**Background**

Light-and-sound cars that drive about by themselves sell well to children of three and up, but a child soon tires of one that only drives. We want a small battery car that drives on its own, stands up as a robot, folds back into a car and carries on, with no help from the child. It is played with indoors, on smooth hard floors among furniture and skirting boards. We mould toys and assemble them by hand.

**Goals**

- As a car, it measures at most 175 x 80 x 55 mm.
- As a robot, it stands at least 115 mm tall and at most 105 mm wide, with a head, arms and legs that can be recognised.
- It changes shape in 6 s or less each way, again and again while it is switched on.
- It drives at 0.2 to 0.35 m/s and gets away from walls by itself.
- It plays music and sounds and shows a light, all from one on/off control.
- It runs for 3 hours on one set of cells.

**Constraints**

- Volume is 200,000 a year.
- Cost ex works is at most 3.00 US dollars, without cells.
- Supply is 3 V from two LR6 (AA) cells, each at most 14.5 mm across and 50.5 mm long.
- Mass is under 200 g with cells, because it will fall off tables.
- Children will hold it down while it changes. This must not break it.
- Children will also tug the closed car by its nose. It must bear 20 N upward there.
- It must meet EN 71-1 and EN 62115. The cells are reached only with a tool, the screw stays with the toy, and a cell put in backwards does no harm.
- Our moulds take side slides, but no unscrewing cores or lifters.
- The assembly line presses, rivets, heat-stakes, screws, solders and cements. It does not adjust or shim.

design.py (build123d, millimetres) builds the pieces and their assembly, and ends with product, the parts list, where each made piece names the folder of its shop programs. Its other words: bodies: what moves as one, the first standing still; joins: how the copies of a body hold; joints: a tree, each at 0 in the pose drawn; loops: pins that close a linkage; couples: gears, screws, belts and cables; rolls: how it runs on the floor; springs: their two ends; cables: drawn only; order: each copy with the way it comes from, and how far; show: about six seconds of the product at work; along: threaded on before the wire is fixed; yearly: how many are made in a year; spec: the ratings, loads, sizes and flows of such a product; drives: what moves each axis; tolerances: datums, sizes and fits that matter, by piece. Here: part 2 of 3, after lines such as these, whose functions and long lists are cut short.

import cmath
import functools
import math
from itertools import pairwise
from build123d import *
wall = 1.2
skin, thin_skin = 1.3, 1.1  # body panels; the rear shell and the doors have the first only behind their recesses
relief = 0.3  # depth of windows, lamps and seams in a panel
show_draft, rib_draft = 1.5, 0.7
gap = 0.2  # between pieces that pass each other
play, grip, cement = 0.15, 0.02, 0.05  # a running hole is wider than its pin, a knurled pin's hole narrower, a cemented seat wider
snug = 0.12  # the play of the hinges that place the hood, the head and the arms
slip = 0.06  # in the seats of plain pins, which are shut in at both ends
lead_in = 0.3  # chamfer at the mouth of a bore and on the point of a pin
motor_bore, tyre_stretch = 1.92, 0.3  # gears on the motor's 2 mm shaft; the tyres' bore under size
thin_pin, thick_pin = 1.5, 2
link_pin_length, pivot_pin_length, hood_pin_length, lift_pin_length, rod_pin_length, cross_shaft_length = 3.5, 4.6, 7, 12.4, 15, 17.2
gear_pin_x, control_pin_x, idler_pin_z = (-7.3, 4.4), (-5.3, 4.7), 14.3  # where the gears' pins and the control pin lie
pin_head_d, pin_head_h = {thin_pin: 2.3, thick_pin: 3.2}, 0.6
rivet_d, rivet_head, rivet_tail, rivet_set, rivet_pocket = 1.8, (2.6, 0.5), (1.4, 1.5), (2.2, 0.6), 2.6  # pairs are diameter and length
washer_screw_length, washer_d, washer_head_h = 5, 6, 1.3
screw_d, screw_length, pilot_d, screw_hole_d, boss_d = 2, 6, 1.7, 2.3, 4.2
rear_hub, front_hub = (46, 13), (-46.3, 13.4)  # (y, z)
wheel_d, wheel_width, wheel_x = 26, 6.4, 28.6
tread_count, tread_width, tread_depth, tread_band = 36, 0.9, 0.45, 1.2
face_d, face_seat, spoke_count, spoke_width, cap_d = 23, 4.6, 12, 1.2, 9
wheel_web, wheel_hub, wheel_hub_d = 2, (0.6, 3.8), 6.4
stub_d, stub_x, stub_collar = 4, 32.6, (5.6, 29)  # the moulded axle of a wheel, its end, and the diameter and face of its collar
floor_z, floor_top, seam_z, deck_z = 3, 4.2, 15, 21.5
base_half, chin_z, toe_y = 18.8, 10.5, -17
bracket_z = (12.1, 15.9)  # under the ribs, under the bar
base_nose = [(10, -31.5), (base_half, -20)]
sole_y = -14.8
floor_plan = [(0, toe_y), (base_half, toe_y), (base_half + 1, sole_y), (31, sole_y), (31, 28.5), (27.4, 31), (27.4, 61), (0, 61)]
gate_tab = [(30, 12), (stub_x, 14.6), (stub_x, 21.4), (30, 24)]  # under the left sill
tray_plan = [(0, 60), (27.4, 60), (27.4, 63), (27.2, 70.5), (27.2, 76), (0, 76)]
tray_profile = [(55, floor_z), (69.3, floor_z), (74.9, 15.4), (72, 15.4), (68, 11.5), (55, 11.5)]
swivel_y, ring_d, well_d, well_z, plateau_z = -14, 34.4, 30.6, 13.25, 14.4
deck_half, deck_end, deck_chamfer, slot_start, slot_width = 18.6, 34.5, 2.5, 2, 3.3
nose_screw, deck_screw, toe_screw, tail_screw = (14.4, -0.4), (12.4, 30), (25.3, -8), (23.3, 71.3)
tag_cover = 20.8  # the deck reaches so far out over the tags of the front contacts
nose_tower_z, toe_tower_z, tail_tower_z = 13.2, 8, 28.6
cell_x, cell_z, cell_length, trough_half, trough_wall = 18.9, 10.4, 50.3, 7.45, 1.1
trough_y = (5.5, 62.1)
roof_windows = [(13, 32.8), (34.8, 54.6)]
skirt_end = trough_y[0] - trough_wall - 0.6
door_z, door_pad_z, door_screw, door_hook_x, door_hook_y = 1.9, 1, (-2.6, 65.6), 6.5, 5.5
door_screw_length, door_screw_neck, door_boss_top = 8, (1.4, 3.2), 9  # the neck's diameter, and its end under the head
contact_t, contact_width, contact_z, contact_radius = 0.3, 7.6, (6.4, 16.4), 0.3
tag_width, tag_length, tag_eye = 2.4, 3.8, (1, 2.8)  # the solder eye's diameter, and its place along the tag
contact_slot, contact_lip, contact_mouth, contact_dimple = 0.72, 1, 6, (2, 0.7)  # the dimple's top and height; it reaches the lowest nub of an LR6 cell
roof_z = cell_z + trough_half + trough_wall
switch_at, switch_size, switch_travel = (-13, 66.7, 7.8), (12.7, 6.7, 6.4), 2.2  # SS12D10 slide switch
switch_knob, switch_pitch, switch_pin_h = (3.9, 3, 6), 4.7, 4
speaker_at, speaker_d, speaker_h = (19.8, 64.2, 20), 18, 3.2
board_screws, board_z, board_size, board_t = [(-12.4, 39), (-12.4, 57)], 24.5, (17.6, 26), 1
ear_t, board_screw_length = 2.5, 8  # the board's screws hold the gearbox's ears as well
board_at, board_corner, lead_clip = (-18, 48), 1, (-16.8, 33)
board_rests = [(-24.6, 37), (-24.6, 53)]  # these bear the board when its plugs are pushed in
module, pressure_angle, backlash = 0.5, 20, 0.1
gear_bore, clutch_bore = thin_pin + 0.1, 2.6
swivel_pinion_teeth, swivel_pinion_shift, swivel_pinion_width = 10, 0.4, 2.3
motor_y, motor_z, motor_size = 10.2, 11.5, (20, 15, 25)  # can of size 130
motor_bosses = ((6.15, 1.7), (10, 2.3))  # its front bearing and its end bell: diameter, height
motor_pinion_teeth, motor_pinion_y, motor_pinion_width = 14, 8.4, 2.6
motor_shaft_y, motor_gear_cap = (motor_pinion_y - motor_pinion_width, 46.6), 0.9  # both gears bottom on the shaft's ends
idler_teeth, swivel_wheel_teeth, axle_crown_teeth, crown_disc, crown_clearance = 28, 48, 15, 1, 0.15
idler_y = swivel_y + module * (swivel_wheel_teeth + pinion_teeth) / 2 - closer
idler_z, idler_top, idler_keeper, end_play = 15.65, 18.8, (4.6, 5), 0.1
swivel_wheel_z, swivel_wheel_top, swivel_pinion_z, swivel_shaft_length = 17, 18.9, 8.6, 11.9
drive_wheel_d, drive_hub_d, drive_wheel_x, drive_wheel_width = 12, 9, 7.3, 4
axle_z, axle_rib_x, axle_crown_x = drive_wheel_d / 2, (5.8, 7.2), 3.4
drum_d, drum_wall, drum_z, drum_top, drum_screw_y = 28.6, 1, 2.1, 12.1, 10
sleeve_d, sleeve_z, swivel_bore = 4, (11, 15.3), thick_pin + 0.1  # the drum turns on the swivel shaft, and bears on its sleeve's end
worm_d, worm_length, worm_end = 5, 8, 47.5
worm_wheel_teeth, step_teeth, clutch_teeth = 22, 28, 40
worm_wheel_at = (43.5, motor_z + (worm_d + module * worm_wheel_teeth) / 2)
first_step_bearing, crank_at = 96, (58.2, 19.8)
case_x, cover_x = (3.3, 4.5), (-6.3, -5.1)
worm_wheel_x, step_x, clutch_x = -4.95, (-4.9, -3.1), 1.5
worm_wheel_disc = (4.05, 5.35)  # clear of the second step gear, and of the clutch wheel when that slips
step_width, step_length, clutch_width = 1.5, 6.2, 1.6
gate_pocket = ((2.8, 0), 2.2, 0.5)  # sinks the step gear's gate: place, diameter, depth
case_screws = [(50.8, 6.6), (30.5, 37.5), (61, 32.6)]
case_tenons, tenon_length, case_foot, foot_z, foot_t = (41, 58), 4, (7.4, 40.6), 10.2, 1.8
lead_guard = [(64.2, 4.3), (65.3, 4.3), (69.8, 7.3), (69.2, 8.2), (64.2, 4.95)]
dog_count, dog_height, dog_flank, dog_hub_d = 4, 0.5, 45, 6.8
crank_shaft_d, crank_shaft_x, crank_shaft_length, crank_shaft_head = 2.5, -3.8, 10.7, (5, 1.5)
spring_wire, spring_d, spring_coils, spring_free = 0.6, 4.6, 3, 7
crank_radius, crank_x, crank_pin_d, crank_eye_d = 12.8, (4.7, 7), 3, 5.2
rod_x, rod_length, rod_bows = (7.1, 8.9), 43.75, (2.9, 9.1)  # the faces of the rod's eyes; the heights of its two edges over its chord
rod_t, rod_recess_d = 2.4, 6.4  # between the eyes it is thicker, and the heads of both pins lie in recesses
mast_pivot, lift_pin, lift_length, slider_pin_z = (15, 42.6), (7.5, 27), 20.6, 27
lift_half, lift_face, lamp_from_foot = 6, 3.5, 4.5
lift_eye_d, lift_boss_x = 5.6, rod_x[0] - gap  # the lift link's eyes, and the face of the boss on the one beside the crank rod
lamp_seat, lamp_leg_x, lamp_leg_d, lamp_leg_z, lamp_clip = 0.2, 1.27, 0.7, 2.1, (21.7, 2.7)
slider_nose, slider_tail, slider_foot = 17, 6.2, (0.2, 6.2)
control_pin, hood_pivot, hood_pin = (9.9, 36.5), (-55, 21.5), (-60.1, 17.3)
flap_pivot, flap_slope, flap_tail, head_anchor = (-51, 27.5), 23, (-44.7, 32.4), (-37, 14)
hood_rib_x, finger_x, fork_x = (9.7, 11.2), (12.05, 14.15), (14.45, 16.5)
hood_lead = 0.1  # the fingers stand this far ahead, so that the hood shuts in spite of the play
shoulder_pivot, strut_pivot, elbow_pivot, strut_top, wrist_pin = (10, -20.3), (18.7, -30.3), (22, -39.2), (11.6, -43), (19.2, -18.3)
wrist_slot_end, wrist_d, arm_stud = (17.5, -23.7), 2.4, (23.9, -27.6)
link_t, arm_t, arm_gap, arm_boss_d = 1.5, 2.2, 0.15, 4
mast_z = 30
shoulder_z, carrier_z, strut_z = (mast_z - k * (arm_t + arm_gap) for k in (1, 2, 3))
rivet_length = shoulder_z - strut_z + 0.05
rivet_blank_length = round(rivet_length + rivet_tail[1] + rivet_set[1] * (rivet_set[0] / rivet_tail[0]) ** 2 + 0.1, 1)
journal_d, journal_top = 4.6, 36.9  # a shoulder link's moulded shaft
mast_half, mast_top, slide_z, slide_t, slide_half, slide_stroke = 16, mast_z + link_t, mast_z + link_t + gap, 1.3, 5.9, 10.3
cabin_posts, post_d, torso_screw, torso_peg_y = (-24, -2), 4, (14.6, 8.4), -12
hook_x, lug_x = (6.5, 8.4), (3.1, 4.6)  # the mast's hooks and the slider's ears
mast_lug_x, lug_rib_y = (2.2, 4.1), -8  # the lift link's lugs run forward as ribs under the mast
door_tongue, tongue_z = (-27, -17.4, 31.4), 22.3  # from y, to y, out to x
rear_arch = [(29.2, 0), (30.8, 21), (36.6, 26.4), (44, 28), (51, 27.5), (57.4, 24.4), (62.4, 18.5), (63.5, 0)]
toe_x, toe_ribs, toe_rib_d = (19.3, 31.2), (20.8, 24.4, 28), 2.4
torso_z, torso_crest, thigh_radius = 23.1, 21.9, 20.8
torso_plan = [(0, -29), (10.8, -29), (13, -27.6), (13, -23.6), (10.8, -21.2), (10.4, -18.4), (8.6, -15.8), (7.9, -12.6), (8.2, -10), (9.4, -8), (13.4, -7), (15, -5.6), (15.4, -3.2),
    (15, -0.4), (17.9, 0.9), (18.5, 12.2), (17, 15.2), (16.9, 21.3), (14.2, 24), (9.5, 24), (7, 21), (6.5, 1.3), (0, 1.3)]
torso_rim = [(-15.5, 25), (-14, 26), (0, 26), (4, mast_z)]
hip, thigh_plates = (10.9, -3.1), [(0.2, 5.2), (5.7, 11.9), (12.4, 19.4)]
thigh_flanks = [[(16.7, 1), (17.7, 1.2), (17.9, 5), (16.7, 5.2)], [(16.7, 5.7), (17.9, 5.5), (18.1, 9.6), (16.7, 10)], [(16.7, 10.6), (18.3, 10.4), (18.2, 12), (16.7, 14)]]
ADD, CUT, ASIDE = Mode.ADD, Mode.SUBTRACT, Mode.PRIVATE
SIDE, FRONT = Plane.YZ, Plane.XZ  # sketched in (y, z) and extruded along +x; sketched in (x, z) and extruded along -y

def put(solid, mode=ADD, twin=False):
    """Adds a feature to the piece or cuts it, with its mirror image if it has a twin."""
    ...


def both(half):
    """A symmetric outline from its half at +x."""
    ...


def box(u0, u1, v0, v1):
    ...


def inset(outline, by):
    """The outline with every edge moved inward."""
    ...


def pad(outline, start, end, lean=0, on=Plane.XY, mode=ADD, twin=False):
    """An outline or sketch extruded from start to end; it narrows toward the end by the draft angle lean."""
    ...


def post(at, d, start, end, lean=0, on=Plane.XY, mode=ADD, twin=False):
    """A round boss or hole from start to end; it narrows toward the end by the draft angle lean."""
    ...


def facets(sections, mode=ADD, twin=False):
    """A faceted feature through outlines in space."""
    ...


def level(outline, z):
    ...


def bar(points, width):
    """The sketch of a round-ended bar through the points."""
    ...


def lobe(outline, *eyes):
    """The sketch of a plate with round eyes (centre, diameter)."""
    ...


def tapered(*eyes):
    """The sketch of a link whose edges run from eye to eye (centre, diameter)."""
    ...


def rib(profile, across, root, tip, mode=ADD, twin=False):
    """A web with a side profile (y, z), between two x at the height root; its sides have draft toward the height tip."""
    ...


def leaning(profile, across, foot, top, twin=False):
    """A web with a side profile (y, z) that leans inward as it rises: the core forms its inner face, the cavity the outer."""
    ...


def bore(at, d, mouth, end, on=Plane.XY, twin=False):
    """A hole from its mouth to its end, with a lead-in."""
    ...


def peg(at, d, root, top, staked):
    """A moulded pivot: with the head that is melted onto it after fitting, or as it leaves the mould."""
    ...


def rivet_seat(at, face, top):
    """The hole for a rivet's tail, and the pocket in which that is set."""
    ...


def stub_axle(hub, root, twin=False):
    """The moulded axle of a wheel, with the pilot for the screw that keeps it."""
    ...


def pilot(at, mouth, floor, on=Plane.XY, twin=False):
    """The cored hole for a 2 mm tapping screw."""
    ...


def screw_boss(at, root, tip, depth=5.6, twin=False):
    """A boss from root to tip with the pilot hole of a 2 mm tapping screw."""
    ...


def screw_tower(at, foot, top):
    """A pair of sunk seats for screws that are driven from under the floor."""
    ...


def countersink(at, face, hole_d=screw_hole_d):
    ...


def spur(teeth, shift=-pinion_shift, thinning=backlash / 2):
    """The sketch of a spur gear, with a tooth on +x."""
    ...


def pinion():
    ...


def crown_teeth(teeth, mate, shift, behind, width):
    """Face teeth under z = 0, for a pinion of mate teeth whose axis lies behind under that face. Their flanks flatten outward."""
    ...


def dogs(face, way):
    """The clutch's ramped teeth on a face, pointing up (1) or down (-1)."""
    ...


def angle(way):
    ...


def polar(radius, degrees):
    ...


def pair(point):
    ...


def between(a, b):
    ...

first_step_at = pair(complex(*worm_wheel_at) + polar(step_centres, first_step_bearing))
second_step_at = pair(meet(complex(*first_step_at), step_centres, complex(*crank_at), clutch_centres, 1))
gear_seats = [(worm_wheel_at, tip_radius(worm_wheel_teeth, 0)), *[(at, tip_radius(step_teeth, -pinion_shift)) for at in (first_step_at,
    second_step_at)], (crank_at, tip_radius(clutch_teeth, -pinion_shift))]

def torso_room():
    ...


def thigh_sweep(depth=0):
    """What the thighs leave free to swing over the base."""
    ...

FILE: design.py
def make_torso():
    plan, edge_z = both(torso_plan), torso_z + 0.8
    with BuildPart() as torso:
        pad(plan, edge_z, mast_z, -rib_draft)
        facets([level(plan, edge_z), level(inset(plan, 0.6), torso_z)])
        pad(both([(0, -28.2), (5.6, -28.2), (6.4, -20.4), (4.4, -16.4), (3.8, -13), (5.4, -9), (0, -6.8)]), torso_z, torso_crest + 0.4, 35)  # breastplate
        for y in (-26, -22.8):
            pad([(0.8, y - 0.5), (4.8, y - 0.1), (4.8, y + 1.5), (0.8, y + 1.1)], torso_crest + 0.4, torso_crest, 25, twin=True)
        pad([(0, -13.9), (1.9, -11.5), (0, -9), (-1.9, -11.5)], torso_crest + 0.4, torso_crest, 30)
        for k in range(3):  # ribs under the arms
            pad([(6.9, -25.9 + 2.2 * k), (12.3 - 0.5 * k**2, -27.4 + 2.1 * k), (12.3 - 0.5 * k**2, -25.8 + 2.1 * k), (6.9, -24.3 + 2.2 * k)],
                torso_z, torso_crest + 0.4, 15, twin=True)
        pad([(5.6, -16.2), (7.7, -15.8), (6.2, -12.6), (7.7, -9), (6.4, -8.2), (4.6, -12.8)], torso_z, torso_crest + 0.4, 15, twin=True)  # waist plates
        post((0, -5), 2.8, torso_z, torso_crest + 0.3, 25)
        pad([(0, -2.4), (5.2, -5.8), (2.8, 0.6), (-2.8, 0.6), (-5.2, -5.8)], torso_z, torso_crest, 20)  # groin plate
        post(hip, 7, torso_z, torso_crest + 0.2, 25, twin=True)  # a dish with a stud
        post(hip, 5, torso_crest + 0.2, torso_crest + 0.8, 50, mode=CUT, twin=True)
        post(hip, 2.2, torso_crest + 0.8, torso_crest, 15, twin=True)
        for plate in thigh_flanks:
            pad(plate, torso_z + 0.8, torso_z - 0.3, 8, twin=True)
        for start, end in thigh_plates:
            plate = [(8, start), (12.2, start + 0.8), (16.3, start), (16.3, end), (12.2, end + 0.8), (8, end)]
            heights = (torso_z - 0.4, torso_crest, torso_z - 0.4, torso_z - 0.4, torso_crest, torso_z - 0.4)
            for wing in ((0, 1, 4, 5), (1, 2, 3, 4)):
                facets([[(*plate[k], torso_z + 0.2) for k in wing], [(*plate[k], heights[k]) for k in wing]], twin=True)
        put(thigh_sweep(), CUT)
        put(torso_room(), CUT)
        pad([(-35, torso_rim[0][1]), *torso_rim, (-35, mast_z)], -20, 20, on=SIDE, mode=CUT)  # the arms pass behind the chest
        pad(box(torso_screw[0] + 1, 17.5, torso_screw[1] - 1.6, torso_screw[1] + 1.6), mast_z, torso_z + thin_skin - 0.1, -rib_draft, twin=True)
        screw_boss(torso_screw, torso_z + thin_skin - 0.1, mast_z, twin=True)
        post((0, torso_peg_y), 3.2, mast_z, torso_z + thin_skin - 0.1, -rib_draft)
        post((0, torso_peg_y), thick_pin, mast_z, mast_top - 0.1)
    return torso.part


def make_wheel():
    with BuildPart() as wheel:
        with BuildSketch(Plane.XZ):
            rim = wheel_d / 2
            hub, seat = wheel_hub_d / 2, (face_d + cement) / 2
            Polygon((0, wheel_hub[0]), (hub - 0.1, wheel_hub[0]), (hub, wheel_web), (rim - wall - 0.1, wheel_web), (rim - wall, 0), (rim - 0.3, 0), (rim, 0.4),
                (rim, tread_band), (rim - 0.15, wheel_width - 1), (rim - 0.55, wheel_width - 0.2), (face_d / 2 + 0.2, wheel_width - 0.2), (seat, wheel_width - 0.6),
                (seat, face_seat), (face_d / 2 - 0.5, face_seat), (face_d / 2 - 0.5, wheel_web + thin_skin), (hub, wheel_web + thin_skin), (hub - 0.1, wheel_hub[1]),
                (0, wheel_hub[1]), align=None)
        revolve(axis=Axis.Z)
        groove = pad(box(rim - tread_depth, rim + 1, -tread_width / 2, tread_width / 2), tread_band, wheel_width, -rib_draft, mode=ASIDE)
        with PolarLocations(0, tread_count):
            add(groove, mode=CUT)
        bore((0, 0), stub_d + gap, *wheel_hub)
    return wheel.part


def make_wheel_face():
    with BuildPart() as face:
        post((0, 0), face_d, face_seat, wheel_width)
        post((0, 0), face_d - 3.2, face_seat, wheel_width, -6, mode=CUT)
        spoke = pad(box(cap_d / 2 - 1, face_d / 2 - 1, -spoke_width / 2 - 0.1, spoke_width / 2 + 0.1), face_seat, wheel_width - 0.5, 5, mode=ASIDE)
        with PolarLocations(0, spoke_count):
            add(spoke)
        post((0, 0), cap_d + 0.6, face_seat, wheel_width, 12)
        post((0, 0), washer_d + 0.6, face_seat, wheel_width - 0.9, 3, mode=CUT)  # room for the screw's head
        post((0, 0), 4.6, wheel_width, wheel_width + 0.2, 30)  # the badge
        with Locations((0, 0, wheel_width)), PolarLocations(cap_d / 2 - 1.3, 5):
            Hole(0.5, relief)
    return face.part


# ================================================================ mast and links
fork_underside, tongue_underside = [(-52.2, 20.8), (-45.6, 25.6), (-40, 25.6), (-36, mast_z)], [(head_anchor[0] + 2, head_anchor[1]), (-28.6, mast_z)]
mast_bores = [(mast_pivot, thick_pin + snug, hook_x[1], hook_x[0]), (lift_pin, thick_pin - grip, mast_lug_x[1], mast_lug_x[0]),
    (hood_pivot, thick_pin - grip, fork_x[1], hood_rib_x[1])]


def journal(grown=0, mode=ADD, at=(0, 0), drop=0, twin=False):
    """The shaft of a shoulder link, or with grown its bore in the mast."""
    return post(at, journal_d + grown, shoulder_z + arm_t - drop, journal_top - lead_in * (not grown) - drop, rib_draft, mode=mode, twin=twin)


def make_mast():
    plan = [(0, -29.5), (mast_half, -29.5), (mast_half, 3), (mast_half + 1, 5), (mast_half + 1, 12), (10, 18), (hook_x[0] - 0.1, 18), (hook_x[0] - 0.1, 6.5),
        (lug_x[1], 6.5), (lug_x[1], 9.8), (0, 9.8)]
    pivot_y, pivot_z = mast_pivot
    with BuildPart() as mast:
        pad(both(plan), mast_z, mast_top)
        pad(box(mast_half - wall, mast_half, -15.4, -0.6), shoulder_z + 0.4, mast_z, twin=True)  # edge rails
        # Hooks for the cross shaft, lugs for the lift link and bosses for the shoulders
        rib(lobe([(pivot_y - 2.9, mast_top), (pivot_y + 2.9, mast_top), (pivot_y + 2.2, pivot_z), (pivot_y - 2.2, pivot_z)], (mast_pivot, 4.4)),
            hook_x, mast_top, 47, twin=True)
        rib([(-19, mast_top), (-18.8, journal_top - 0.4), (-16.6, journal_top - 0.4), (-12, 38.5), (2, 39), (6.5, 35.8), (10.4, 35.6), (13.4, 38), (13.4, mast_top)],
            hook_x, mast_top, 47, twin=True)  # spars
        rib(lobe([(lug_rib_y, mast_z), (9.8, mast_z), (lift_pin[0] + 2.05, lift_pin[1]), (lift_pin[0] - 2.05, lift_pin[1])], (lift_pin, 4.1)), mast_lug_x, mast_z, 22, twin=True)
        post(shoulder_pivot, journal_d + 2.6, mast_top, journal_top - 0.05, rib_draft, twin=True)
        journal(snug, CUT, shoulder_pivot, twin=True)
        post(shoulder_pivot, journal_d + snug + 2 * lead_in, mast_z, mast_z + lead_in + 0.05, 45, mode=CUT, twin=True)
        # A fork for the hood and a tongue for the head link
        fork = [(-10, mast_z), (-10.1, mast_top + 0.4), (-26, 36.4), (-35, 36.4), (-42, 33.4), (-45.6, mast_top), (-56.2, 23.2), (-54, 19.7), *fork_underside]
        rib(lobe(fork, (hood_pivot, 4.2)), fork_x, 19, 38, twin=True)
        post(hood_pivot, 3.7, hood_rib_x[1] + 0.1, fork_x[0] + 0.3, on=SIDE, twin=True)
        tongue = [(-28.6, mast_top), (-32, mast_top), (head_anchor[0] - 1.8, head_anchor[1] + 0.6), (head_anchor[0] + 1.6, head_anchor[1] - 0.8), *tongue_underside]
        rib(lobe(tongue, (head_anchor, 3.8)), (-2.2, 0), 12, 32)
        bore(head_anchor, thin_pin - grip, 0, -3, SIDE)
        for at, d, mouth, end in mast_bores:
            bore(at, d, mouth, end, SIDE, twin=True)
        post(torso_screw, screw_hole_d, mast_z, mast_top, mode=CUT, twin=True)
        post((0, torso_peg_y), thick_pin + 0.1, mast_z, mast_top, mode=CUT)
        for start, end in ((-20.4, -14.6), (-9.4, -5.6), (1.6, 6)):  # windows behind the torso
            pad(box(gap - mast_lug_x[0], mast_lug_x[0] - gap, start, end), mast_z, mast_top, mode=CUT)
        for y in cabin_posts:
            post((0, y), screw_hole_d, mast_z, mast_top, mode=CUT)
    return mast.part


finger_back = [(-52.6, 12.8), (-46.3, 16.6), (-45.9, 27), (-45.7, slide_z)]
finger_toe = [(-62, 12.8), (-63, 13.8)]
finger_profile = [*finger_back[::-1], *finger_toe, (-62.8, 19.4), (-52.7, 19.4), (-52.3, 28), (-48.4, 29.8), (-46, slide_z + slide_t), (-43, slide_z + slide_t),
    (-43, slide_z)]
slide_tail = [(control_pin[0] + 1.2, slide_z), (control_pin[0] + 3.4, slide_z + 2.4)]


def finger_slot(grown=0):
    """The closed slot for a pin of the hood. Its play lies ahead of the pin, since the hood's weight bears on the rear flank."""
    y = hood_pin[0] - hood_lead - snug / 2 + 0.02
    return bar([(y, hood_pivot[1] - between(hood_pivot, hood_pin) - 0.05), (y, hood_pin[1] + 0.15)], thick_pin + snug + grown)


def make_control_slide():
    """Rides on the fixed control pin, tips the hood with two fingers and pushes both struts."""
    top, pin_y, outer = slide_z + slide_t, control_pin[0], finger_x[1] - 0.1
    plan = [(0, -42.2), (5, -42.2), (9, -45.8), (outer, -45.8), (outer, -41.2), (slide_half, -35), (slide_half, -0.9), (2.3, 4.6), (2.3, slide_tail[0][0]),
        (0, slide_tail[0][0])]
    front, rear = pin_y - thick_pin / 2, pin_y + thick_pin / 2 + 0.07  # the play lies behind the pin
    fork = [(pin_y - 6, top), (pin_y - 6, slide_z), *slide_tail, (pin_y + 3.1, 38.2), (rear + 0.35, 38.2), (rear + 0.05, 37.9), (rear, 34.1), (rear - 0.6, 33.5),
        (front + 0.6, 33.5), (front, 34.1), (front - 0.05, 37.9), (front - 0.35, 38.2), (pin_y - 3.4, 38.2)]
    rail = [(outer, -45.8), (outer, -41.2), (slide_half, -35), (slide_half, -0.9), (2.3, 4.6), (0.5, 4.6), (3.8, -1.6), (3.8, -36.6), (9.2, -41.8), (9.2, -45.8)]
    with BuildPart() as slide:
        pad(both(plan), slide_z, top)
        put(pad(rail, top, 37, rib_draft, mode=ASIDE) & pad([(-45.6, top), (-39.6, 35.6), (-36, 36.6), (6, 36.6), (6, top)], -20, 20, on=SIDE, mode=ASIDE), twin=True)
        for y in cabin_posts:
            pad(bar([(0, y + 0.4), (0, y - slide_stroke - 0.4)], post_d + 2 * gap), slide_z, top, mode=CUT)
        post(strut_top, 4.5, shoulder_z, slide_z, -rib_draft, twin=True)
        pad(box(finger_x[0] + 0.32, finger_x[1] - 0.32, -46.4, -43.4), shoulder_z, slide_z, -rib_draft, twin=True)  # ties each finger to its post
        rib(finger_profile, finger_x, 12, 34, twin=True)
        pad(finger_slot(), *finger_x, on=SIDE, mode=CUT, twin=True)
        for side in (1, -1):
            rivet_seat((side * strut_top[0], strut_top[1]), shoulder_z, 37)
        rib(fork, (-2.3, 2.3), slide_z, 40)
        pad(box(-0.9, 0.9, pin_y - 6.2, pin_y - 2.6), 40, top + 0.2, rib_draft, mode=CUT)
    return slide.part


def from_pivot(pivot, *points):
    return [(x - pivot[0], y - pivot[1]) for x, y in points]


def shoulder_blank(side):
    """Drawn from its pivot on the mast."""
    knee, elbow = from_pivot(shoulder_pivot, strut_pivot, elbow_pivot)
    tip = journal_top - shoulder_z
    with BuildPart() as link:
        pad(tapered(((0, 0), 8), (knee, 7), (elbow, 5.8)), 0, arm_t)
        journal(drop=shoulder_z)
        post((0, 0), journal_d - 2 * (tip - lead_in - arm_t) * math.tan(math.radians(rib_draft)), tip - lead_in, tip, 45)
        pilot((0, 0), tip, tip - washer_screw_length - 0.6)
        for at in (knee, elbow):
            rivet_seat(at, 0, arm_t)
    return link.part if side > 0 else link.part.mirror(Plane.YZ)


def make_left_shoulder_link():
    return shoulder_blank(1)


def make_right_shoulder_link():
    return shoulder_blank(-1)


def strut_blank(side, staked):
    """Drawn from its rivet in the shoulder link; its end covers the carrier's slot."""
    top, wrist = from_pivot(strut_pivot, strut_top, wrist_pin)
    crook, end = (pair(along * complex(*wrist)) for along in (-0.35, 1.35))
    height = carrier_z + arm_t - strut_z
    with BuildPart() as strut:
        pad(tapered((end, 6.6), (crook, 6.2)), 0, arm_t)
        pad(tapered((crook, 5.6), (top, 5)), 0, arm_t)
        for at in ((0, 0), top):
            post(at, arm_boss_d, arm_t, height)
            bore(at, rivet_d + snug, 0, height)
        peg(wrist, wrist_d, arm_t, height + 0.05, staked)
    return strut.part if side > 0 else strut.part.mirror(Plane.YZ)


def make_left_arm_strut(staked=True):
    return strut_blank(1, staked)


def make_right_arm_strut(staked=True):
    return strut_blank(-1, staked)


carrier_top = carrier_z + arm_t
carrier_web = [(-48.6, 8.8), (-40.6, 8.8), (-36, 18.6), (-29, tongue_z), (-15.8, tongue_z), (-16.1, carrier_top), (-32, carrier_top), (-44, 19.5), (-48.6, 18),
    (-50.6, 16.2), (-51.2, 13.4), (-50.6, 10.6)]
web_x = (26.5, 28.3)
carrier_pockets = [box(25, 27.3, y, y + 1.8) for y in (-50, -44.4)]
stud_recess = (4.4, 0.5)


def outer_link(grown=0):
    return tapered(((arm_stud[0] + 0.6, arm_stud[1]), 5.4 + grown), (elbow_pivot, 5.8 + grown))


def carrier_blank(side):
    start, end, reach = door_tongue
    stud_x, stud_y = arm_stud
    plan = [(16, -15.6), (24, -15.6), (27.4, -16.6), (27.4, -31.6), (26.6, -35), (23, -35.4), (22.4, -31.6), (20.4, -27.6), (16, -26.8), (14.2, -24.6), (14.3, -18)]
    with BuildPart() as carrier:
        pad(plan, carrier_z, carrier_top)
        pad(outer_link(), carrier_z, carrier_top)
        post(arm_stud, stud_recess[0], carrier_z, carrier_z + stud_recess[1], mode=CUT)
        post(arm_stud, 3.2, carrier_z + stud_recess[1], carrier_z - 1.2, 5)
        pad(box(stud_x - 0.4, stud_x + 0.4, stud_y - 2, stud_y + 2), carrier_z - 1.2, carrier_z + stud_recess[1] - 0.5, mode=CUT)
        leaning(carrier_web, web_x, 8, 30)
        pad(box(web_x[1] - 1, reach, start, end), tongue_z, tongue_z + arm_t)
        stub_axle(front_hub, web_x[1] - 1)
        for pocket in carrier_pockets:
            pad(pocket, 8.8, 16, rib_draft, mode=CUT)
        post(elbow_pivot, arm_boss_d, carrier_z, strut_z)
        bore(elbow_pivot, rivet_d + snug, strut_z, carrier_top)
        pad(bar([wrist_pin, wrist_slot_end], wrist_d + snug), carrier_z, carrier_top, mode=CUT)
    return carrier.part if side > 0 else carrier.part.mirror(Plane.YZ)


def make_left_carrier():
    return carrier_blank(1)


def make_right_carrier():
    return carrier_blank(-1)


def make_head_link():
    ends = [(0, 0), (between(flap_tail, head_anchor), 0)]
    with BuildPart() as link:
        pad(lobe(box(0, ends[1][0], -1.1, 1.1), *[(at, 3.6) for at in ends]), 0, link_t - 0.1)
        for at in ends:
            bore(at, thin_pin + snug, link_t - 0.1, 0)
    return link.part


def lamp_recess():
    return bar([(0, lift_length - lamp_from_foot - along) for along in (4, 1)], 6.4)


def make_lift_link():
    """A channel that carries the lamp; drawn from the mast's pin, lying as in the car."""
    profile = [(0, -lift_face), (lift_length - 1.6, -lift_face), (lift_length + 1.1, -1.9), (lift_length, 2.2), (0, 2.2), (-2.2, 0), (-2, -lift_face)]
    lamp = (0, lift_length - lamp_from_foot)
    with BuildPart() as link:
        rib(lobe(profile, ((0, 0), lift_eye_d), ((lift_length, 0), lift_eye_d)), (lift_half - wall, lift_half), -lift_face, 3, twin=True)
        # The upper eyes are thickened inward, up to the mast's lugs, and the lower one beside the crank rod outward
        upper_eye = lobe([*profile[-2:], (lift_eye_d / 2, -lift_face), (lift_eye_d / 2, 0)], ((0, 0), lift_eye_d))
        rib(upper_eye, (mast_lug_x[1] + gap, lift_half), -lift_face, 3, twin=True)
        post((lift_length, 0), lift_eye_d, lift_half - wall / 2, lift_boss_x, on=SIDE)
        pad(box(-lift_half + 0.5, lift_half - 0.5, -2, lift_length - 2.2), -lift_face, wall - lift_face)
        pad(box(-4.2, 4.2, lamp[1] - 8.4, lift_length - 2.2), -lift_face, wall + relief - lift_face)  # backs the recess
        put(post(lamp, 7.1, -lift_face, lamp_seat, rib_draft, mode=ASIDE) & pad(box(-4, 4, lamp[1] - 1.8, lamp[1] + 1.2), -lift_face, 1, rib_draft, mode=ASIDE))  # two jaws
        post(lamp, 4.8 + cement, -lift_face, lamp_seat, mode=CUT)  # a 4.8 mm straw-hat lamp
        pad(box(-1.8, 1.8, lamp[1], lift_length), -lift_face, lamp_seat, mode=CUT)
        pad(lamp_recess(), -lift_face, relief - lift_face, mode=CUT)
        for y in (lamp_clip[0] - 1.4, lamp_clip[0] + 0.3):  # two prongs on the right cheek grip the lamp's leads
            pad(box(0.07 - lift_half, wall - 0.07 - lift_half, y, y + 1.1), lamp_clip[1], lamp_clip[1] + 1.9)
        pad([(lamp_clip[0] - 1.45, 0), (lamp_clip[0] + 1.45, 0), (lamp_clip[0] + 1.4, lamp_clip[1]), (lamp_clip[0] - 1.4, lamp_clip[1])], 0.07 - lift_half, wall - 0.07 - lift_half, on=SIDE)
        for y, mouth in ((0, lift_half), (lift_length, lift_boss_x)):
            bore((y, 0), thick_pin + play, mouth, -lift_half, SIDE)
    return link.part


def slider_fork(top=3):
    """The gap between the slider's ears, where the lamp swings."""
    return pad(box(-lug_x[0], lug_x[0], -4, 5), deck_z + 1.7 - slider_pin_z, top, -rib_draft, mode=ASIDE)


def make_slider():
    """The extending member, drawn from its pin; its T foot runs in the slot of the upper base."""
    sole, under = deck_z + 0.1 - slider_pin_z, deck_z - wall - 0.12 - slider_pin_z
    plate = [(-slider_nose, sole), (slider_tail, sole), (slider_tail, sole + 1.6), (-slider_nose + 4.6, sole + 1.6), (-slider_nose + 4, sole + 1.75),
        (-slider_nose + 0.4, sole + 1.75)]
    with BuildPart() as slider:
        pad(plate, 0, lift_half, rib_draft, SIDE, twin=True)
        pad(lobe([(-1.3, sole + 1), (3.2, sole + 1), (1.4, -1), (-1.3, -1)], ((0, 0), 4.2)), 0, lug_x[1], rib_draft, SIDE, twin=True)
        pad(box(*slider_foot, under, sole + 0.5), 0.25 - slot_width / 2, slot_width / 2 - 0.25, on=SIDE)  # loose, so that the rod can't cock it
        pad(box(*slider_foot, under - 1, under), -3, 3, on=SIDE)
        put(slider_fork(), CUT)
        bore((0, 0), thick_pin - grip, lug_x[1], -lug_x[1], SIDE)
    return slider.part


def make_crank_rod():
    """Bowed to clear the motor, and deepest at the crown of its bow; drawn from the slider's pin."""
    thickness = rod_x[1] - rod_x[0]
    with BuildPart() as rod:
        with BuildSketch():
            with BuildLine():
                lower = ThreePointArc((0.6, -2.1), (rod_length / 2, rod_bows[0]), (rod_length - 0.8, -2.4))
                upper = ThreePointArc((-1.3, 1.7), (rod_length / 2, rod_bows[1]), (rod_length + 1.5, 2))
                Line(lower @ 0, upper @ 0)
                Line(lower @ 1, upper @ 1)
            make_face()
            Circle(2.3)
            with Locations((rod_length, 0)):
                Circle(crank_eye_d / 2)
        extrude(amount=rod_t)
        for at in ((0, 0), (rod_length, 0)):
            post(at, rod_recess_d, thickness, rod_t, -30, mode=CUT)
        bore((0, 0), thick_pin + play, thickness, 0)
        post((rod_length, 0), crank_pin_d + play, 0, thickness, mode=CUT)
    return rod.part


# ================================================================ base
def nose_plan(end):
    return both([*base_nose, (base_half, end)])


def trough(grown, foot):
    """The left cell's trough, grown by a wall."""
    half, flat = trough_half + grown, (trough_half + grown) * math.tan(math.radians(22.5))
    section = [(-half - 1, foot), (half + 1, foot), (half + 1, cell_z + flat - 1), (flat, cell_z + half), (-flat, cell_z + half), (-half - 1, cell_z + flat - 1)]
    tube = pad([(cell_x + x, z) for x, z in section], 0, -70, on=FRONT, mode=ASIDE)
    lean = (cell_z - foot) * math.tan(math.radians(rib_draft))
    return tube & pad(box(cell_x - half - lean, cell_x + half + lean, trough_y[0] - grown - lean, trough_y[1] + grown + lean), foot, 25, rib_draft, mode=ASIDE)


def swivel_well():
    """The room for the drum, and over it that for the drum's sleeve."""
    return post((0, swivel_y), well_d, 0, well_z, rib_draft, mode=ASIDE) + post((0, swivel_y), sleeve_d + 0.8, well_z, sleeve_z[1] + 0.05, 3, mode=ASIDE)


def contact_pocket(end, way):
    """The slot into which a left cell contact slides from below, and the slit for its tag in the trough's roof."""
    back, slope = end - way * (cell_z - floor_z) * math.tan(math.radians(rib_draft)), (contact_z[1] - floor_z) * math.tan(math.radians(rib_draft))
    plate, tag = (box(cell_x - width / 2 - 0.3, cell_x + width / 2 + 0.3, back, back + way * contact_slot) for width in (contact_width, tag_width))
    return pad(plate, floor_z, contact_z[1] + 0.05, rib_draft, mode=ASIDE) + pad(inset(tag, slope - 0.01), contact_z[1], roof_z, mode=ASIDE)


def bracket(outline, foot, top, lean, mode=ADD):
    """A rib of the bracket on the nose's right chamfer; the outline is along that face and out from it."""
    start, end = (complex(-x, y) for x, y in base_nose)
    along = (end - start) / abs(end - start)
    return pad([pair(start + along * complex(u, v)) for u, v in outline], foot, top, lean, mode=mode)


def tray_room():
    """The hollow behind the cells."""
    (_, _), foot, top, *_ = tray_profile
    profile = inset([(40, floor_z), foot, (2 * top[0] - foot[0], 2 * top[1] - foot[1]), (40, 31)], wall)
    return pad(inset(both([(0, 50), (27.4, 50), *tray_plan[2:4], (tray_plan[3][0], 80), (0, 80)]), wall + 0.1), floor_top, 25, -rib_draft,
        mode=ASIDE) & pad(profile, -30, 30, on=SIDE, mode=ASIDE)


def tail_notch():
    """Blunts the edge where a tail screw's tower breaks through the tray's slope."""
    return pad(box(tail_screw[0] - 2.2, tail_screw[0] + 2.2, tail_screw[1], 80), floor_z - 1, tray_profile[2][1], rib_draft, mode=ASIDE)

def make_lower_base():
    can_half, can_end = motor_size[0] / 2, motor_y + motor_size[2]
    with BuildPart() as base:
        pad(both(floor_plan), floor_z, floor_top)
        for x in toe_ribs:
            post((x, sole_y + 0.3), toe_rib_d + 0.6, floor_z, floor_top, twin=True)
        nose = pad(nose_plan(trough_y[0] - 1), floor_z, seam_z, rib_draft, mode=ASIDE)
        put(nose - pad([(toe_y + 0.3, 0), (toe_y - 0.5, chin_z), (-40, chin_z), (-40, 0)], -30, 30, on=SIDE, mode=ASIDE))
        post((0, swivel_y), ring_d, chin_z, floor_top - 0.2, 2 * show_draft)
        for u in (1, 12):
            bracket(box(u, u + wall, -0.8, 2.2), bracket_z[0], seam_z, rib_draft)
        pad(inset(nose_plan(10), 1.15), plateau_z, seam_z, mode=CUT)  # the rim that locates the upper base
        bay = pad(box(-base_half + 1.5, base_half - 1.5, swivel_y + 4, 10), floor_top, seam_z, -rib_draft, mode=ASIDE)
        put(bay - post((0, swivel_y), well_d + 2 * wall, 0, plateau_z, rib_draft, mode=ASIDE), CUT)
        post((0, chin_z + 1.2), 1.8, -base_nose[0][1], -base_nose[0][1] - 0.28, 55, FRONT, CUT)  # a dimple
        for (x, y), (inward, rearward) in zip(base_nose, ((1, 2.3), (2.2, 0.4))):  # the nose's corners are cored
            post((x - inward, y + rearward), 1.8, plateau_z, chin_z + wall, rib_draft, mode=CUT, twin=True)
        put(pad(both(tray_plan), floor_z, 18, rib_draft, mode=ASIDE) & pad(tray_profile, -30, 30, on=SIDE, mode=ASIDE))
        put(tray_room(), CUT)
        pad(gate_tab, floor_z, floor_top)
        put(trough(trough_wall, floor_z), twin=True)
        stub_axle(rear_hub, cell_x + trough_half, twin=True)
        post((0, swivel_y), sleeve_d + 3.2, plateau_z, swivel_wheel_z - end_play, 3)
        post((0, idler_y), 4, plateau_z, idler_z - 0.1)
        for y, (d, _) in zip((motor_y - 0.12 - wall, can_end + 0.12), motor_bosses):  # cradles for the motor's bosses
            pad(box(-6.8, 6.8, y, y + wall), motor_z + 1, floor_top, -rib_draft)
            pad(bar([(0, motor_z), (0, 20)], d + 0.1), -y + 0.1, -y - 2.6, on=FRONT, mode=CUT)
        pad(box(-can_half + 2, can_half - 2, motor_y - 0.05, can_end + 0.05), motor_z - motor_size[1] / 2, floor_top, mode=CUT)
        screw_boss(deck_screw, 12, deck_z - wall, 4.7, twin=True)
        for at in board_screws:
            screw_boss(at, 12, board_z - ear_t, 5.2)
        for at in board_rests:
            post(at, 2, board_z, cell_z + 4, -rib_draft)
        screw_boss(case_foot, floor_top, foot_z, 5)
        post(door_screw, boss_d + 0.1, floor_top, door_boss_top, rib_draft)
        pilot(door_screw, floor_z, door_boss_top)
        toward_well = complex(*nose_screw) + polar(3.4, angle(complex(0, swivel_y) - complex(*nose_screw)))
        pad(bar([nose_screw, pair(toward_well)], 3.6), nose_tower_z, floor_top, -rib_draft, twin=True)  # ties the tower to the well
        screw_tower(nose_screw, floor_top, nose_tower_z)
        screw_tower(toe_screw, floor_top, toe_tower_z)
        screw_tower(tail_screw, floor_top, tail_tower_z)
        (switch_x, switch_y, switch_z), (across, along, _) = switch_at, switch_size
        ends = (switch_x - across / 2, switch_x + across / 2)
        for x in (ends[0] + 0.6, ends[1] - 0.6):  # the switch stands on two ribs, against the trough and a shoulder
            pad(box(x - 0.6, x + 0.6, trough_y[1] + 0.6, switch_y + along / 2 + 0.4), switch_z, floor_top, -rib_draft)
        pad(box(ends[0] - 1.25, ends[0] - 0.05, trough_y[1] + 0.6, switch_y + 2), switch_z + 2.6, switch_z)
        pad(box(ends[0] - 1.25, ends[0] + 0.6, trough_y[1] + 0.6, switch_y + 2), switch_z, floor_top, -rib_draft)
        reach, half = (switch_knob[0] + switch_travel) / 2 + gap, switch_knob[1] / 2 + gap
        pad(box(switch_x - reach, switch_x + reach, switch_y - half, switch_y + half), floor_z, floor_top + 0.5, mode=CUT)
        speaker_x, speaker_y, speaker_z = speaker_at
        cradle = pad(box(speaker_x - 7, speaker_x + 5, speaker_y + 1.9, speaker_y + speaker_h + 1), floor_top, 13.6, rib_draft, mode=ASIDE)
        put(cradle - post((speaker_x, speaker_z), speaker_d + 0.06, -speaker_y + 0.15, -70, on=FRONT, mode=ASIDE))
        pad([*tray_profile[1:3], (80, tray_profile[2][1]), (80, floor_z)], -30, 30, on=SIDE, mode=CUT)
        put(tail_notch(), CUT, twin=True)
        put(swivel_well(), CUT)
        put(trough(0, floor_z - 1), CUT, twin=True)
        for end, way in zip(trough_y, (1, -1)):
            # Two lips keep a contact against the end wall; only a cell's nub passes between them
            lips = pad(box(cell_x - 5.1, cell_x + 5.1, end - way * 0.5, end + way * (contact_slot + contact_lip - 0.1)), contact_z[0] + 0.4, 18, -rib_draft, mode=ASIDE)
            mouth = pad(box(cell_x - contact_mouth / 2, cell_x + contact_mouth / 2, end - way * 0.1, end + way * 3), contact_z[1], floor_z, -rib_draft, mode=ASIDE)
            put((lips & trough(trough_wall / 2, floor_z)) - mouth, twin=True)
            put(contact_pocket(end, way), CUT, twin=True)
            pad(box(cell_x - 1.8, cell_x + 1.8, end + way * 2, end + way * 5), roof_z - trough_wall - 0.3, roof_z, mode=CUT, twin=True)  # air under the solder eye
        for start, end in roof_windows:
            pad(box(cell_x - 4.1, cell_x + 4.1, start, end), cell_z + 6, roof_z, mode=CUT, twin=True)
        pad(box(cell_x, cell_x + trough_half + 2, roof_windows[0][0], rear_arch[0][0] - 6), cell_z + 3, roof_z, mode=CUT, twin=True)
        pad(box(-5, 5, motor_y + 2, can_end - 2), floor_z, floor_top, mode=CUT)
        pad(box(cell_x - 3.2, cell_x + 3.2, trough_y[0] - 2.6, trough_y[0] - trough_wall), 13, seam_z, mode=CUT, twin=True)
        pad(box(cell_x - 2.2, cell_x + 2.2, trough_y[0] - 1, trough_y[0]), roof_z - 0.2, deck_z - wall - gap, twin=True)  # shields the front tags
        pad(box(case_x[1] + 0.05, rod_x[1] + 1, crank_at[0] - 4.5, crank_at[0] + 4.5), floor_top - 0.25, floor_top, mode=CUT)  # room under the crank
        bore((0, swivel_y), swivel_bore, sleeve_z[1] + 0.05, swivel_wheel_z)
        bore((0, idler_y), thin_pin + slip, idler_z - 0.1, idler_pin_z - 0.05)
        for y in case_tenons:
            pad(box(case_x[0] - 0.05, case_x[1] + 0.05, y - tenon_length / 2 - 0.05, y + tenon_length / 2 + 0.05), floor_z, floor_top, mode=CUT)
        pad(door_hook_slot(), floor_z, floor_top, mode=CUT, twin=True)
    return base.part


def door_hook_slot():
    return box(door_hook_x - 2.2, door_hook_x + 2.2, door_hook_y - 0.1, door_hook_y + 3)


def deck_room():
    plan = inset(nose_plan(trough_y[0] + 6), 2)
    with BuildPart(mode=ASIDE) as room:
        pad(plan, plateau_z - 1, deck_z - deck_chamfer, rib_draft)
        facets([level(inset(plan, 0.06), deck_z - deck_chamfer), level(inset(plan, 1.2), deck_z - wall)])
    return room.part


def make_upper_base():
    under, shoulder = deck_z - wall, deck_z - deck_chamfer
    plan = inset(nose_plan(skirt_end + 6), 0.13)
    with BuildPart() as deck:
        pad(plan, seam_z, shoulder, show_draft)
        facets([level(inset(plan, 0.105), shoulder), level(inset(plan, deck_chamfer), deck_z)])
        pad(inset(plan, 1.1), seam_z, plateau_z + 0.1)  # the tongue
        for u in (1, 12):
            bracket(box(u, u + wall, -0.8, 2.2), seam_z, shoulder + 0.4, show_draft)
        bracket(box(1.5, 12.5, -0.8, 1.9), bracket_z[1], bracket_z[1] + wall, 0)
        put(deck_room(), CUT)
        pad([(skirt_end - 0.4, 10), (skirt_end, under), (skirt_end, 25), (20, 25), (20, 10)], -25, 25, on=SIDE, mode=CUT)
        pad(both([(deck_half - 2.6, skirt_end - 1), (deck_half, skirt_end + 0.6), (tag_cover, skirt_end + 1), (tag_cover, 12), (deck_half, 14), (deck_half, deck_end)]),
            under, deck_z)
        panel = both([(7.6, -26), (14, -17.6), (14, 12)])
        put(pad(panel, deck_z - relief, deck_z, mode=ASIDE) - pad(inset(panel, 0.6), 0, 30, mode=ASIDE), CUT)
        for x in (3.4, 8.8):
            pad(box(x, x + 0.6, -25.6 if x < 7 else -23.6, 11.6), deck_z - relief, deck_z, mode=CUT, twin=True)
        pad(box(-slot_width / 2, slot_width / 2, slot_start, deck_end), under, deck_z, mode=CUT)
        pad(box(rod_x[0] - 0.4, rod_x[0] + rod_t + 0.4, 26, deck_end), under, deck_z, mode=CUT)
        pad(box(11.4, 16.6, 15.5, 26), under, deck_z, mode=CUT, twin=True)  # windows behind the thighs
        pad(box(4, 5.4, motor_y + 2, deck_end - 2), under, motor_z + motor_size[1] / 2 + 0.03, twin=True)  # these hold the motor down
        post((0, idler_y), 3.8, under, idler_top + end_play)
        bore((0, idler_y), thin_pin + slip, idler_top + end_play, under + 0.1)
        post(idler_keeper, 2.2, under, idler_z + crown_disc + end_play, 2, twin=True)  # these keep the idler's crown in mesh
        post((0, swivel_y), 4.6, under, swivel_wheel_top + end_play)
        bore((0, swivel_y), swivel_bore, swivel_wheel_top + end_play, under + 0.3)
        pad(box(nose_screw[0] + 1, base_half - 1.4, nose_screw[1] - 1.6, nose_screw[1] + 1.6), plateau_z + 0.1, under - 0.3, -rib_draft, twin=True)
        screw_boss(nose_screw, under + 0.1, nose_tower_z, twin=True)
        for y in (lead_clip[1] - 1.4, lead_clip[1] + 0.3):  # these grip the lamp's leads
            pad(box(lead_clip[0] - 1, lead_clip[0] + 1, y, y + 1.1), deck_z, deck_z + 2.2)
        post(deck_screw, 4.4, deck_z, deck_z + 0.8, twin=True)
        post(deck_screw, screw_hole_d, under, deck_z + 1, mode=CUT, twin=True)
    return deck.part


def make_battery_door():
    """Two hooks in front, and behind a screw whose thread can't pass back through its hole."""
    half, end = cell_x + trough_half + 1, trough_y[1] + 1
    screw_x, screw_y = door_screw
    plan = [(-half, trough_y[0] - 0.5), (-10, trough_y[0] - 0.5), (-9.5, door_hook_y), (9.5, door_hook_y), (10, trough_y[0] - 0.5),
        (half, trough_y[0] - 0.5), (half, end), (screw_x + 6, end), (screw_x + 3.5, screw_y + 3), (screw_x - 3.5, screw_y + 3), (screw_x - 6, end), (-half, end)]
    hook = [(0, floor_z), (1.3, floor_z), (1.3, floor_top + 1.1), (-1.3, floor_top + 1.1), (-1.3, floor_top + 0.3), (0, floor_top + 0.05)]
    with BuildPart() as door:
        pad(plan, floor_z, door_z, 5)
        pad([(door_hook_y + y, z) for y, z in hook], door_hook_x - 2, door_hook_x + 2, on=SIDE, twin=True)
        for y in (20, 47):
            pad(box(cell_x - 3, cell_x + 3, y, y + wall), floor_z, cell_z - 7.25, twin=True)
        post(door_screw, 5.8, door_z, door_pad_z, 20)
        countersink(door_screw, door_pad_z, pilot_d)
    return door.part


def drum_room():
    return post((0, 0), drum_d - 2 * drum_wall, drum_z - 1, drum_top - 1, rib_draft, mode=ASIDE)


def wheel_window(half_length):
    return box(drive_wheel_x - gap, drive_wheel_x + drive_wheel_width + 0.3, -half_length, half_length)


def make_swivel_carrier():
    """The drum that carries the drive axle."""
    with BuildPart() as drum:
        post((0, 0), drum_d, drum_z, drum_top, rib_draft)
        put(drum_room(), CUT)
        post((0, 0), sleeve_d, drum_top, sleeve_z[1], rib_draft)
        post((0, 0), sleeve_d, drum_top - 1, sleeve_z[0])
        pad(box(*axle_rib_x, -4, 4), drum_top - 1, axle_z - 1.1, rib_draft, twin=True)
        pad(bar([(0, axle_z), (0, 0)], thick_pin + play), -8, 8, on=SIDE, mode=CUT)
        for y in (-drum_screw_y, drum_screw_y):
            pad(box(-1, 1, 1.1 * y, 1.38 * y), drum_z, drum_top - 0.9, -rib_draft)
            screw_boss((0, y), drum_top - 0.9, drum_z, 8.6)
        pad(wheel_window(3.9), drum_top - 1, drum_top, mode=CUT, twin=True)
        bore((0, 0), swivel_bore, *sleeve_z)
    return drum.part


def make_swivel_cover():
    """Closes the drum and the axle's bearings."""
    face = drum_z - 1.1
    with BuildPart() as cover:
        post((0, 0), drum_d, drum_z, face, 15)
        pad(box(*axle_rib_x, -2.4, 2.4), drum_z, axle_z - 1.1, rib_draft, twin=True)
        pad(wheel_window(5.2), face, drum_z, mode=CUT, twin=True)
        pad(box(axle_crown_x - 1.6, axle_crown_x + crown_disc + 0.3, -3, 3), face, drum_z, mode=CUT)  # the crown's rim dips in here
        for y in (-drum_screw_y, drum_screw_y):
            countersink((0, y), face)
    return cover.part


def make_drive_wheel():
    with BuildPart() as wheel:
        post((0, 0), drive_hub_d + 1.4, 0, 1, show_draft)
        post((0, 0), drive_hub_d, 1, drive_wheel_width, rib_draft)
        put(post((0, 0), drive_hub_d - 2.4, 1.2, drive_wheel_width, -1, mode=ASIDE) - post((0, 0), 4.4, 1, 5, 1, mode=ASIDE), CUT)
        bore((0, 0), thick_pin - grip, 0, drive_wheel_width)
    return wheel.part


def make_drive_tyre():
    with BuildPart() as tyre:
        post((0, 0), drive_wheel_d, 1, drive_wheel_width - 0.1)
        chamfer(tyre.edges().filter_by(GeomType.CIRCLE), 0.3)
        post((0, 0), drive_hub_d - tyre_stretch, 1, drive_wheel_width, rib_draft, mode=CUT)
    return tyre.part


# ================================================================ gearbox and gears
def gearbox_plate(start, end, lean=0):
    """The outline that case and cover share: a round wall about each gear, on a foot."""
    for at, radius in gear_seats:
        post(at, 2 * (radius + 1.55), start, end, lean, SIDE)
    post(case_screws[2], boss_d + 0.4, start, end, lean, SIDE)
    pad([(38, floor_top), (63, floor_top), crank_at, second_step_at, first_step_at, (38, 19)], start, end, lean, SIDE)
    pad(box(40.5, 46.5, 6.6, 10.4), start, end, -lean, SIDE, CUT)
    pad(box(30, 37.9, 0, motor_z + motor_bosses[1][0] / 2 + 0.3), start, end, -lean, SIDE, CUT)  # clears the motor's end bell


def pivot_arm(start, end):
    """The arm that reaches forward to the cross shaft and the control pin."""
    outline = [(control_pin[0], control_pin[1] - 2.2), (27, 34.7), (36, 29), (41, 35.5), (31, 40.6), (mast_pivot[0] + 0.6, mast_pivot[1] + 2.1),
        (mast_pivot[0] - 1.7, mast_pivot[1] + 1.4), (control_pin[0] - 1.7, control_pin[1] + 1.4)]
    pad(lobe(outline, (mast_pivot, 4.4), (control_pin, 4.4)), start, end, on=SIDE)


def make_gearbox_case():
    floor, back = case_x
    rim = cover_x[1]
    with BuildPart() as case:
        gearbox_plate(back, rim, rib_draft)
        for at, radius in gear_seats:
            post(at, 2 * (radius + 0.3), floor, rim, -rib_draft, SIDE, CUT)
        pad([(30, 0), (48, 0), (48, 9.6), (54, 9.6), (54, floor_top + 1.3), (61.5, floor_top + 1.3), crank_at, second_step_at, first_step_at,
            worm_wheel_at, (30, 16)], floor, rim, -rib_draft, SIDE, CUT)
        pivot_arm(back - 1.8, back)
        post(mast_pivot, 4.2, back, hook_x[0] - gap, on=SIDE)
        for at in case_screws:
            post(at, boss_d, rim, floor, -rib_draft, SIDE)
            pilot(at, rim, floor, SIDE)
        post(worm_wheel_at, 3.8, floor, worm_wheel_x + worm_wheel_disc[1] + play, 3, SIDE)
        post(first_step_at, 3.6, floor, step_x[0] + step_length + gap, on=SIDE)
        for at, mouth in zip((worm_wheel_at, first_step_at), (worm_wheel_x + worm_wheel_disc[1] + play, step_x[0] + step_length + gap)):
            bore(at, thin_pin + slip, mouth, back, SIDE)
        post(second_step_at, thin_pin + slip, floor, back, on=SIDE, mode=CUT)
        post(control_pin, 4.2, back, control_pin_x[1] + 1.1, on=SIDE)
        bore(control_pin, thick_pin + slip, back - 1.8, control_pin_x[1] + 0.05, SIDE)
        bore(mast_pivot, thick_pin - grip, back - 1.8, hook_x[0], SIDE)
        for y in case_tenons:  # these enter the floor of the base
            start, end = y - tenon_length / 2, y + tenon_length / 2
            tenon = pad(box(floor, back, start, end), floor_top + 0.2, floor_z + 0.1 + lead_in, mode=ASIDE)
            put(tenon + pad(box(floor, back, start, end), floor_z + 0.1 + lead_in, floor_z + 0.1, 45, mode=ASIDE))
        foot_x, foot_y = case_foot
        pad(box(foot_y - 2.6, foot_y + 2.6, foot_z, foot_z + foot_t), back, foot_x + 2.2, rib_draft, SIDE)
        pad(bar([case_foot, (foot_x + 5, foot_y)], screw_hole_d), foot_z - 1, foot_z + 3, mode=CUT)
        pad([(60, 4.3), *lead_guard[1:4], (66, 11.6), (60, 9)], floor, back, on=SIDE)
        pad(lead_guard, back, rod_x[1] + 1, rib_draft, SIDE)  # keeps the leads under the crank
        post(crank_at, dog_hub_d + gap, floor, back, on=SIDE, mode=CUT)
    return case.part


def make_gearbox_cover():
    back, face = cover_x
    with BuildPart() as cover:
        gearbox_plate(back, face)
        pivot_arm(back, back + 1.8)
        post(case_screws[1], boss_d + 0.3, face, 0, on=SIDE, mode=CUT)
        pad(lobe(box(33, 42, 28, 30), (first_step_at, 2 * (gear_seats[1][1] + 1.65))), face, 0, on=SIDE, mode=CUT)
        put(post(second_step_at, 3.6, face, step_x[1] - gap, on=SIDE, mode=ASIDE) - post(first_step_at, 2 * (gear_seats[1][1] + 0.25), face, 0, on=SIDE, mode=ASIDE))
        post(crank_at, 7.4, face, crank_shaft_x - gap, on=SIDE)
        post(crank_at, crank_shaft_head[0] + gap, crank_shaft_x - crank_shaft_head[1] - 0.1, 0, on=SIDE, mode=CUT)
        for x, y in board_screws:  # ears that stand on the base
            pad(box(y - 3.4, y + 3.4, board_z - ear_t + 0.03, board_z - 0.04), x - 2.6, back, -rib_draft, SIDE)
            pad(bar([(x, y), (x - 5, y)], screw_hole_d), 20, 26, mode=CUT)
        for at, _ in gear_seats[:3]:
            post(at, 4, back, gear_pin_x[0], 5, SIDE)
            bore(at, thin_pin - grip, gear_pin_x[0], 0, SIDE)
        post(control_pin, 4.2, back, -2.8, on=SIDE)
        bore(control_pin, thick_pin + slip, -2.8, control_pin_x[0] - 0.05, SIDE)
        bore(mast_pivot, thick_pin + slip, back, 0, SIDE)
        for at in case_screws:
            post(at, screw_hole_d, back, 0, on=SIDE, mode=CUT)
    return cover.part


def make_motor_pinion():
    with BuildPart() as gear:
        pad(spur(motor_pinion_teeth, 0), 0, motor_pinion_width)
        post((0, 0), 4.4, motor_pinion_width, motor_pinion_width + motor_gear_cap, 10)
        bore((0, 0), motor_bore, 0, motor_pinion_width)
    return gear.part


def make_idler_crown():
    with BuildPart() as gear:
        post((0, 0), module * idler_teeth + 2.3, 0, crown_disc)
        crown_teeth(idler_teeth, motor_pinion_teeth, 0, idler_z - motor_z, 1.15)
        pad(pinion(), crown_disc, idler_top - idler_z)
        bore((0, 0), gear_bore, 0, idler_top - idler_z)
    return gear.part


def make_swivel_wheel():
    with BuildPart() as gear:
        pad(spur(swivel_wheel_teeth), 0, 1.5)
        post((0, 0), 20, 1.5, 1, 20, mode=CUT)
        post((0, 0), 5, 1, swivel_wheel_top - swivel_wheel_z)
        bore((0, 0), thick_pin - grip, 0, swivel_wheel_top - swivel_wheel_z)
    return gear.part


def make_swivel_pinion():
    with BuildPart() as gear:
        pad(spur(swivel_pinion_teeth, swivel_pinion_shift), 0, swivel_pinion_width)
        bore((0, 0), thick_pin - grip, 0, swivel_pinion_width)
    return gear.part


def make_axle_crown():
    with BuildPart() as gear:
        post((0, 0), module * axle_crown_teeth + 1.7, 0, crown_disc)
        crown_teeth(axle_crown_teeth, swivel_pinion_teeth, swivel_pinion_shift, axle_crown_x, 0.8)
        post((0, 0), 4.2, crown_disc, axle_rib_x[0] - axle_crown_x)
        bore((0, 0), thick_pin - grip, 0, axle_rib_x[0] - axle_crown_x)
    return gear.part


def make_worm():
    lead, slope = math.pi * module, math.tan(math.radians(pressure_angle))
    root, tip = worm_d / 2 - 1.25 * module, worm_d / 2 + module
    half = lambda r: lead / 4 + backlash / 2 + (r - worm_d / 2) * slope
    section = Face(Wire.make_polygon([(root, 0, -half(root)), (tip + 0.1, 0, -half(tip + 0.1)), (tip + 0.1, 0, half(tip + 0.1)), (root, 0, half(root))]))
    groove = Solid.sweep(section, Wire([Edge.make_helix(lead, lead, worm_d / 2)]), is_frenet=True)
    with BuildPart() as worm:
        post((0, 0), 2 * tip, 0, worm_length)
        for turn in range(-1, math.ceil(worm_length / lead) + 1):
            put(Pos(0, 0, turn * lead) * groove, CUT)
        bore((0, 0), motor_bore, worm_length, worm_end - motor_shaft_y[1])
    return worm.part


def make_worm_wheel():
    with BuildPart() as gear:
        pad(pinion(), 0, worm_wheel_disc[0])
        pad(spur(worm_wheel_teeth, 0), *worm_wheel_disc)
        bore((0, 0), gear_bore, 0, worm_wheel_disc[1])
    return gear.part


def make_step_gear():
    with BuildPart() as gear:
        pad(spur(step_teeth), 0, step_width)
        pad(pinion(), step_width, step_length)
        post(*gate_pocket[:2], 0, gate_pocket[2], 20, mode=CUT)
        bore((0, 0), gear_bore, 0, step_length)
    return gear.part


def make_clutch_wheel():
    with BuildPart() as gear:
        pad(spur(clutch_teeth), 0, clutch_width)
        dogs(clutch_width, 1)
        Hole(clutch_bore / 2)
    return gear.part


def make_crank(staked=True):
    hub, web = clutch_x + clutch_width + dog_height + 0.03 - crank_x[0], crank_x[1] - crank_x[0]
    with BuildPart() as crank:
        pad(tapered(((0, 0), 8.4), ((crank_radius, 0), crank_eye_d)), 0, web)
        post((0, 0), dog_hub_d, hub, 0)
        dogs(hub, -1)
        bore((0, 0), crank_shaft_d - grip, hub, web)
        peg((crank_radius, 0), crank_pin_d, web, rod_x[1] + 0.1 - crank_x[0], staked)
    return crank.part


def make_clutch_spring():
    with BuildPart() as spring:
        post((0, 0), spring_d, 0, clutch_x - crank_shaft_x)
        Hole(spring_d / 2 - spring_wire)
    return spring.part


# ================================================================ pins and contacts
def headed(d, length, head_d, head_h, point=lead_in):
    """A knurled pin: the head stands on z = 0, the shank points down."""
    with BuildPart() as pin:
        post((0, 0), head_d, 0, head_h)
        post((0, 0), d, 0, -length)
        chamfer(pin.edges().sort_by(Axis.Z)[0], point)
        fillet(pin.edges().sort_by(Axis.Z)[-1], 0.3)
    return pin.part


def make_link_pin():
    return headed(thin_pin, link_pin_length, pin_head_d[thin_pin], pin_head_h)


def make_pivot_pin():
    return headed(thick_pin, pivot_pin_length, pin_head_d[thick_pin], pin_head_h)


def make_hood_pin():
    return headed(thick_pin, hood_pin_length, pin_head_d[thick_pin], pin_head_h)


def make_gear_pin():
    return headed(thin_pin, gear_pin_x[1] - gear_pin_x[0], pin_head_d[thin_pin], pin_head_h)


def make_arm_rivet(set_over=True):
    """A shoulder rivet, drawn like a pin; as headed, its tail is longer by what the set head takes."""
    (tail_d, tail), (set_d, set_h) = rivet_tail, rivet_set
    end = -rivet_length - tail
    with BuildPart() as rivet:
        add(headed(rivet_d, rivet_length, *rivet_head, point=0.05))
        post((0, 0), tail_d, -rivet_length, end)
        if set_over:
            post((0, 0), set_d, end, end - set_h)
        else:
            post((0, 0), tail_d, end, -rivet_blank_length)
            chamfer(rivet.edges().sort_by(Axis.Z)[0], lead_in)
    return rivet.part


def make_rod_pin():
    return headed(thick_pin, rod_pin_length, pin_head_d[thick_pin], pin_head_h)


def make_cross_shaft():
    return headed(thick_pin, cross_shaft_length, pin_head_d[thick_pin], pin_head_h)


def make_swivel_shaft():
    return headed(thick_pin, swivel_shaft_length, pin_head_d[thick_pin], pin_head_h)


def make_crank_shaft():
    return headed(crank_shaft_d, crank_shaft_length, *crank_shaft_head)


def plain_shaft(length):
    with BuildPart() as shaft:
        Cylinder(thick_pin / 2, length)
        chamfer(shaft.edges().filter_by(GeomType.CIRCLE), lead_in)
    return shaft.part


def make_drive_axle():
    return plain_shaft(2 * (drive_wheel_x + drive_wheel_width))


def make_lift_pin():
    return plain_shaft(lift_pin_length)


tag_bend_z = roof_z + 0.05 - contact_radius  # the centre of the bend
tag_end = tag_bend_z + math.pi / 2 * (contact_radius + contact_t / 2) + tag_length - contact_t - contact_radius  # before it is bent


def contact_outline(top):
    (foot, shoulder), half = contact_z, contact_width / 2
    right = [(half, foot), (half, shoulder - 0.5), (half - 0.5, shoulder), (tag_width / 2, shoulder), (tag_width / 2, top)]
    return both(right)
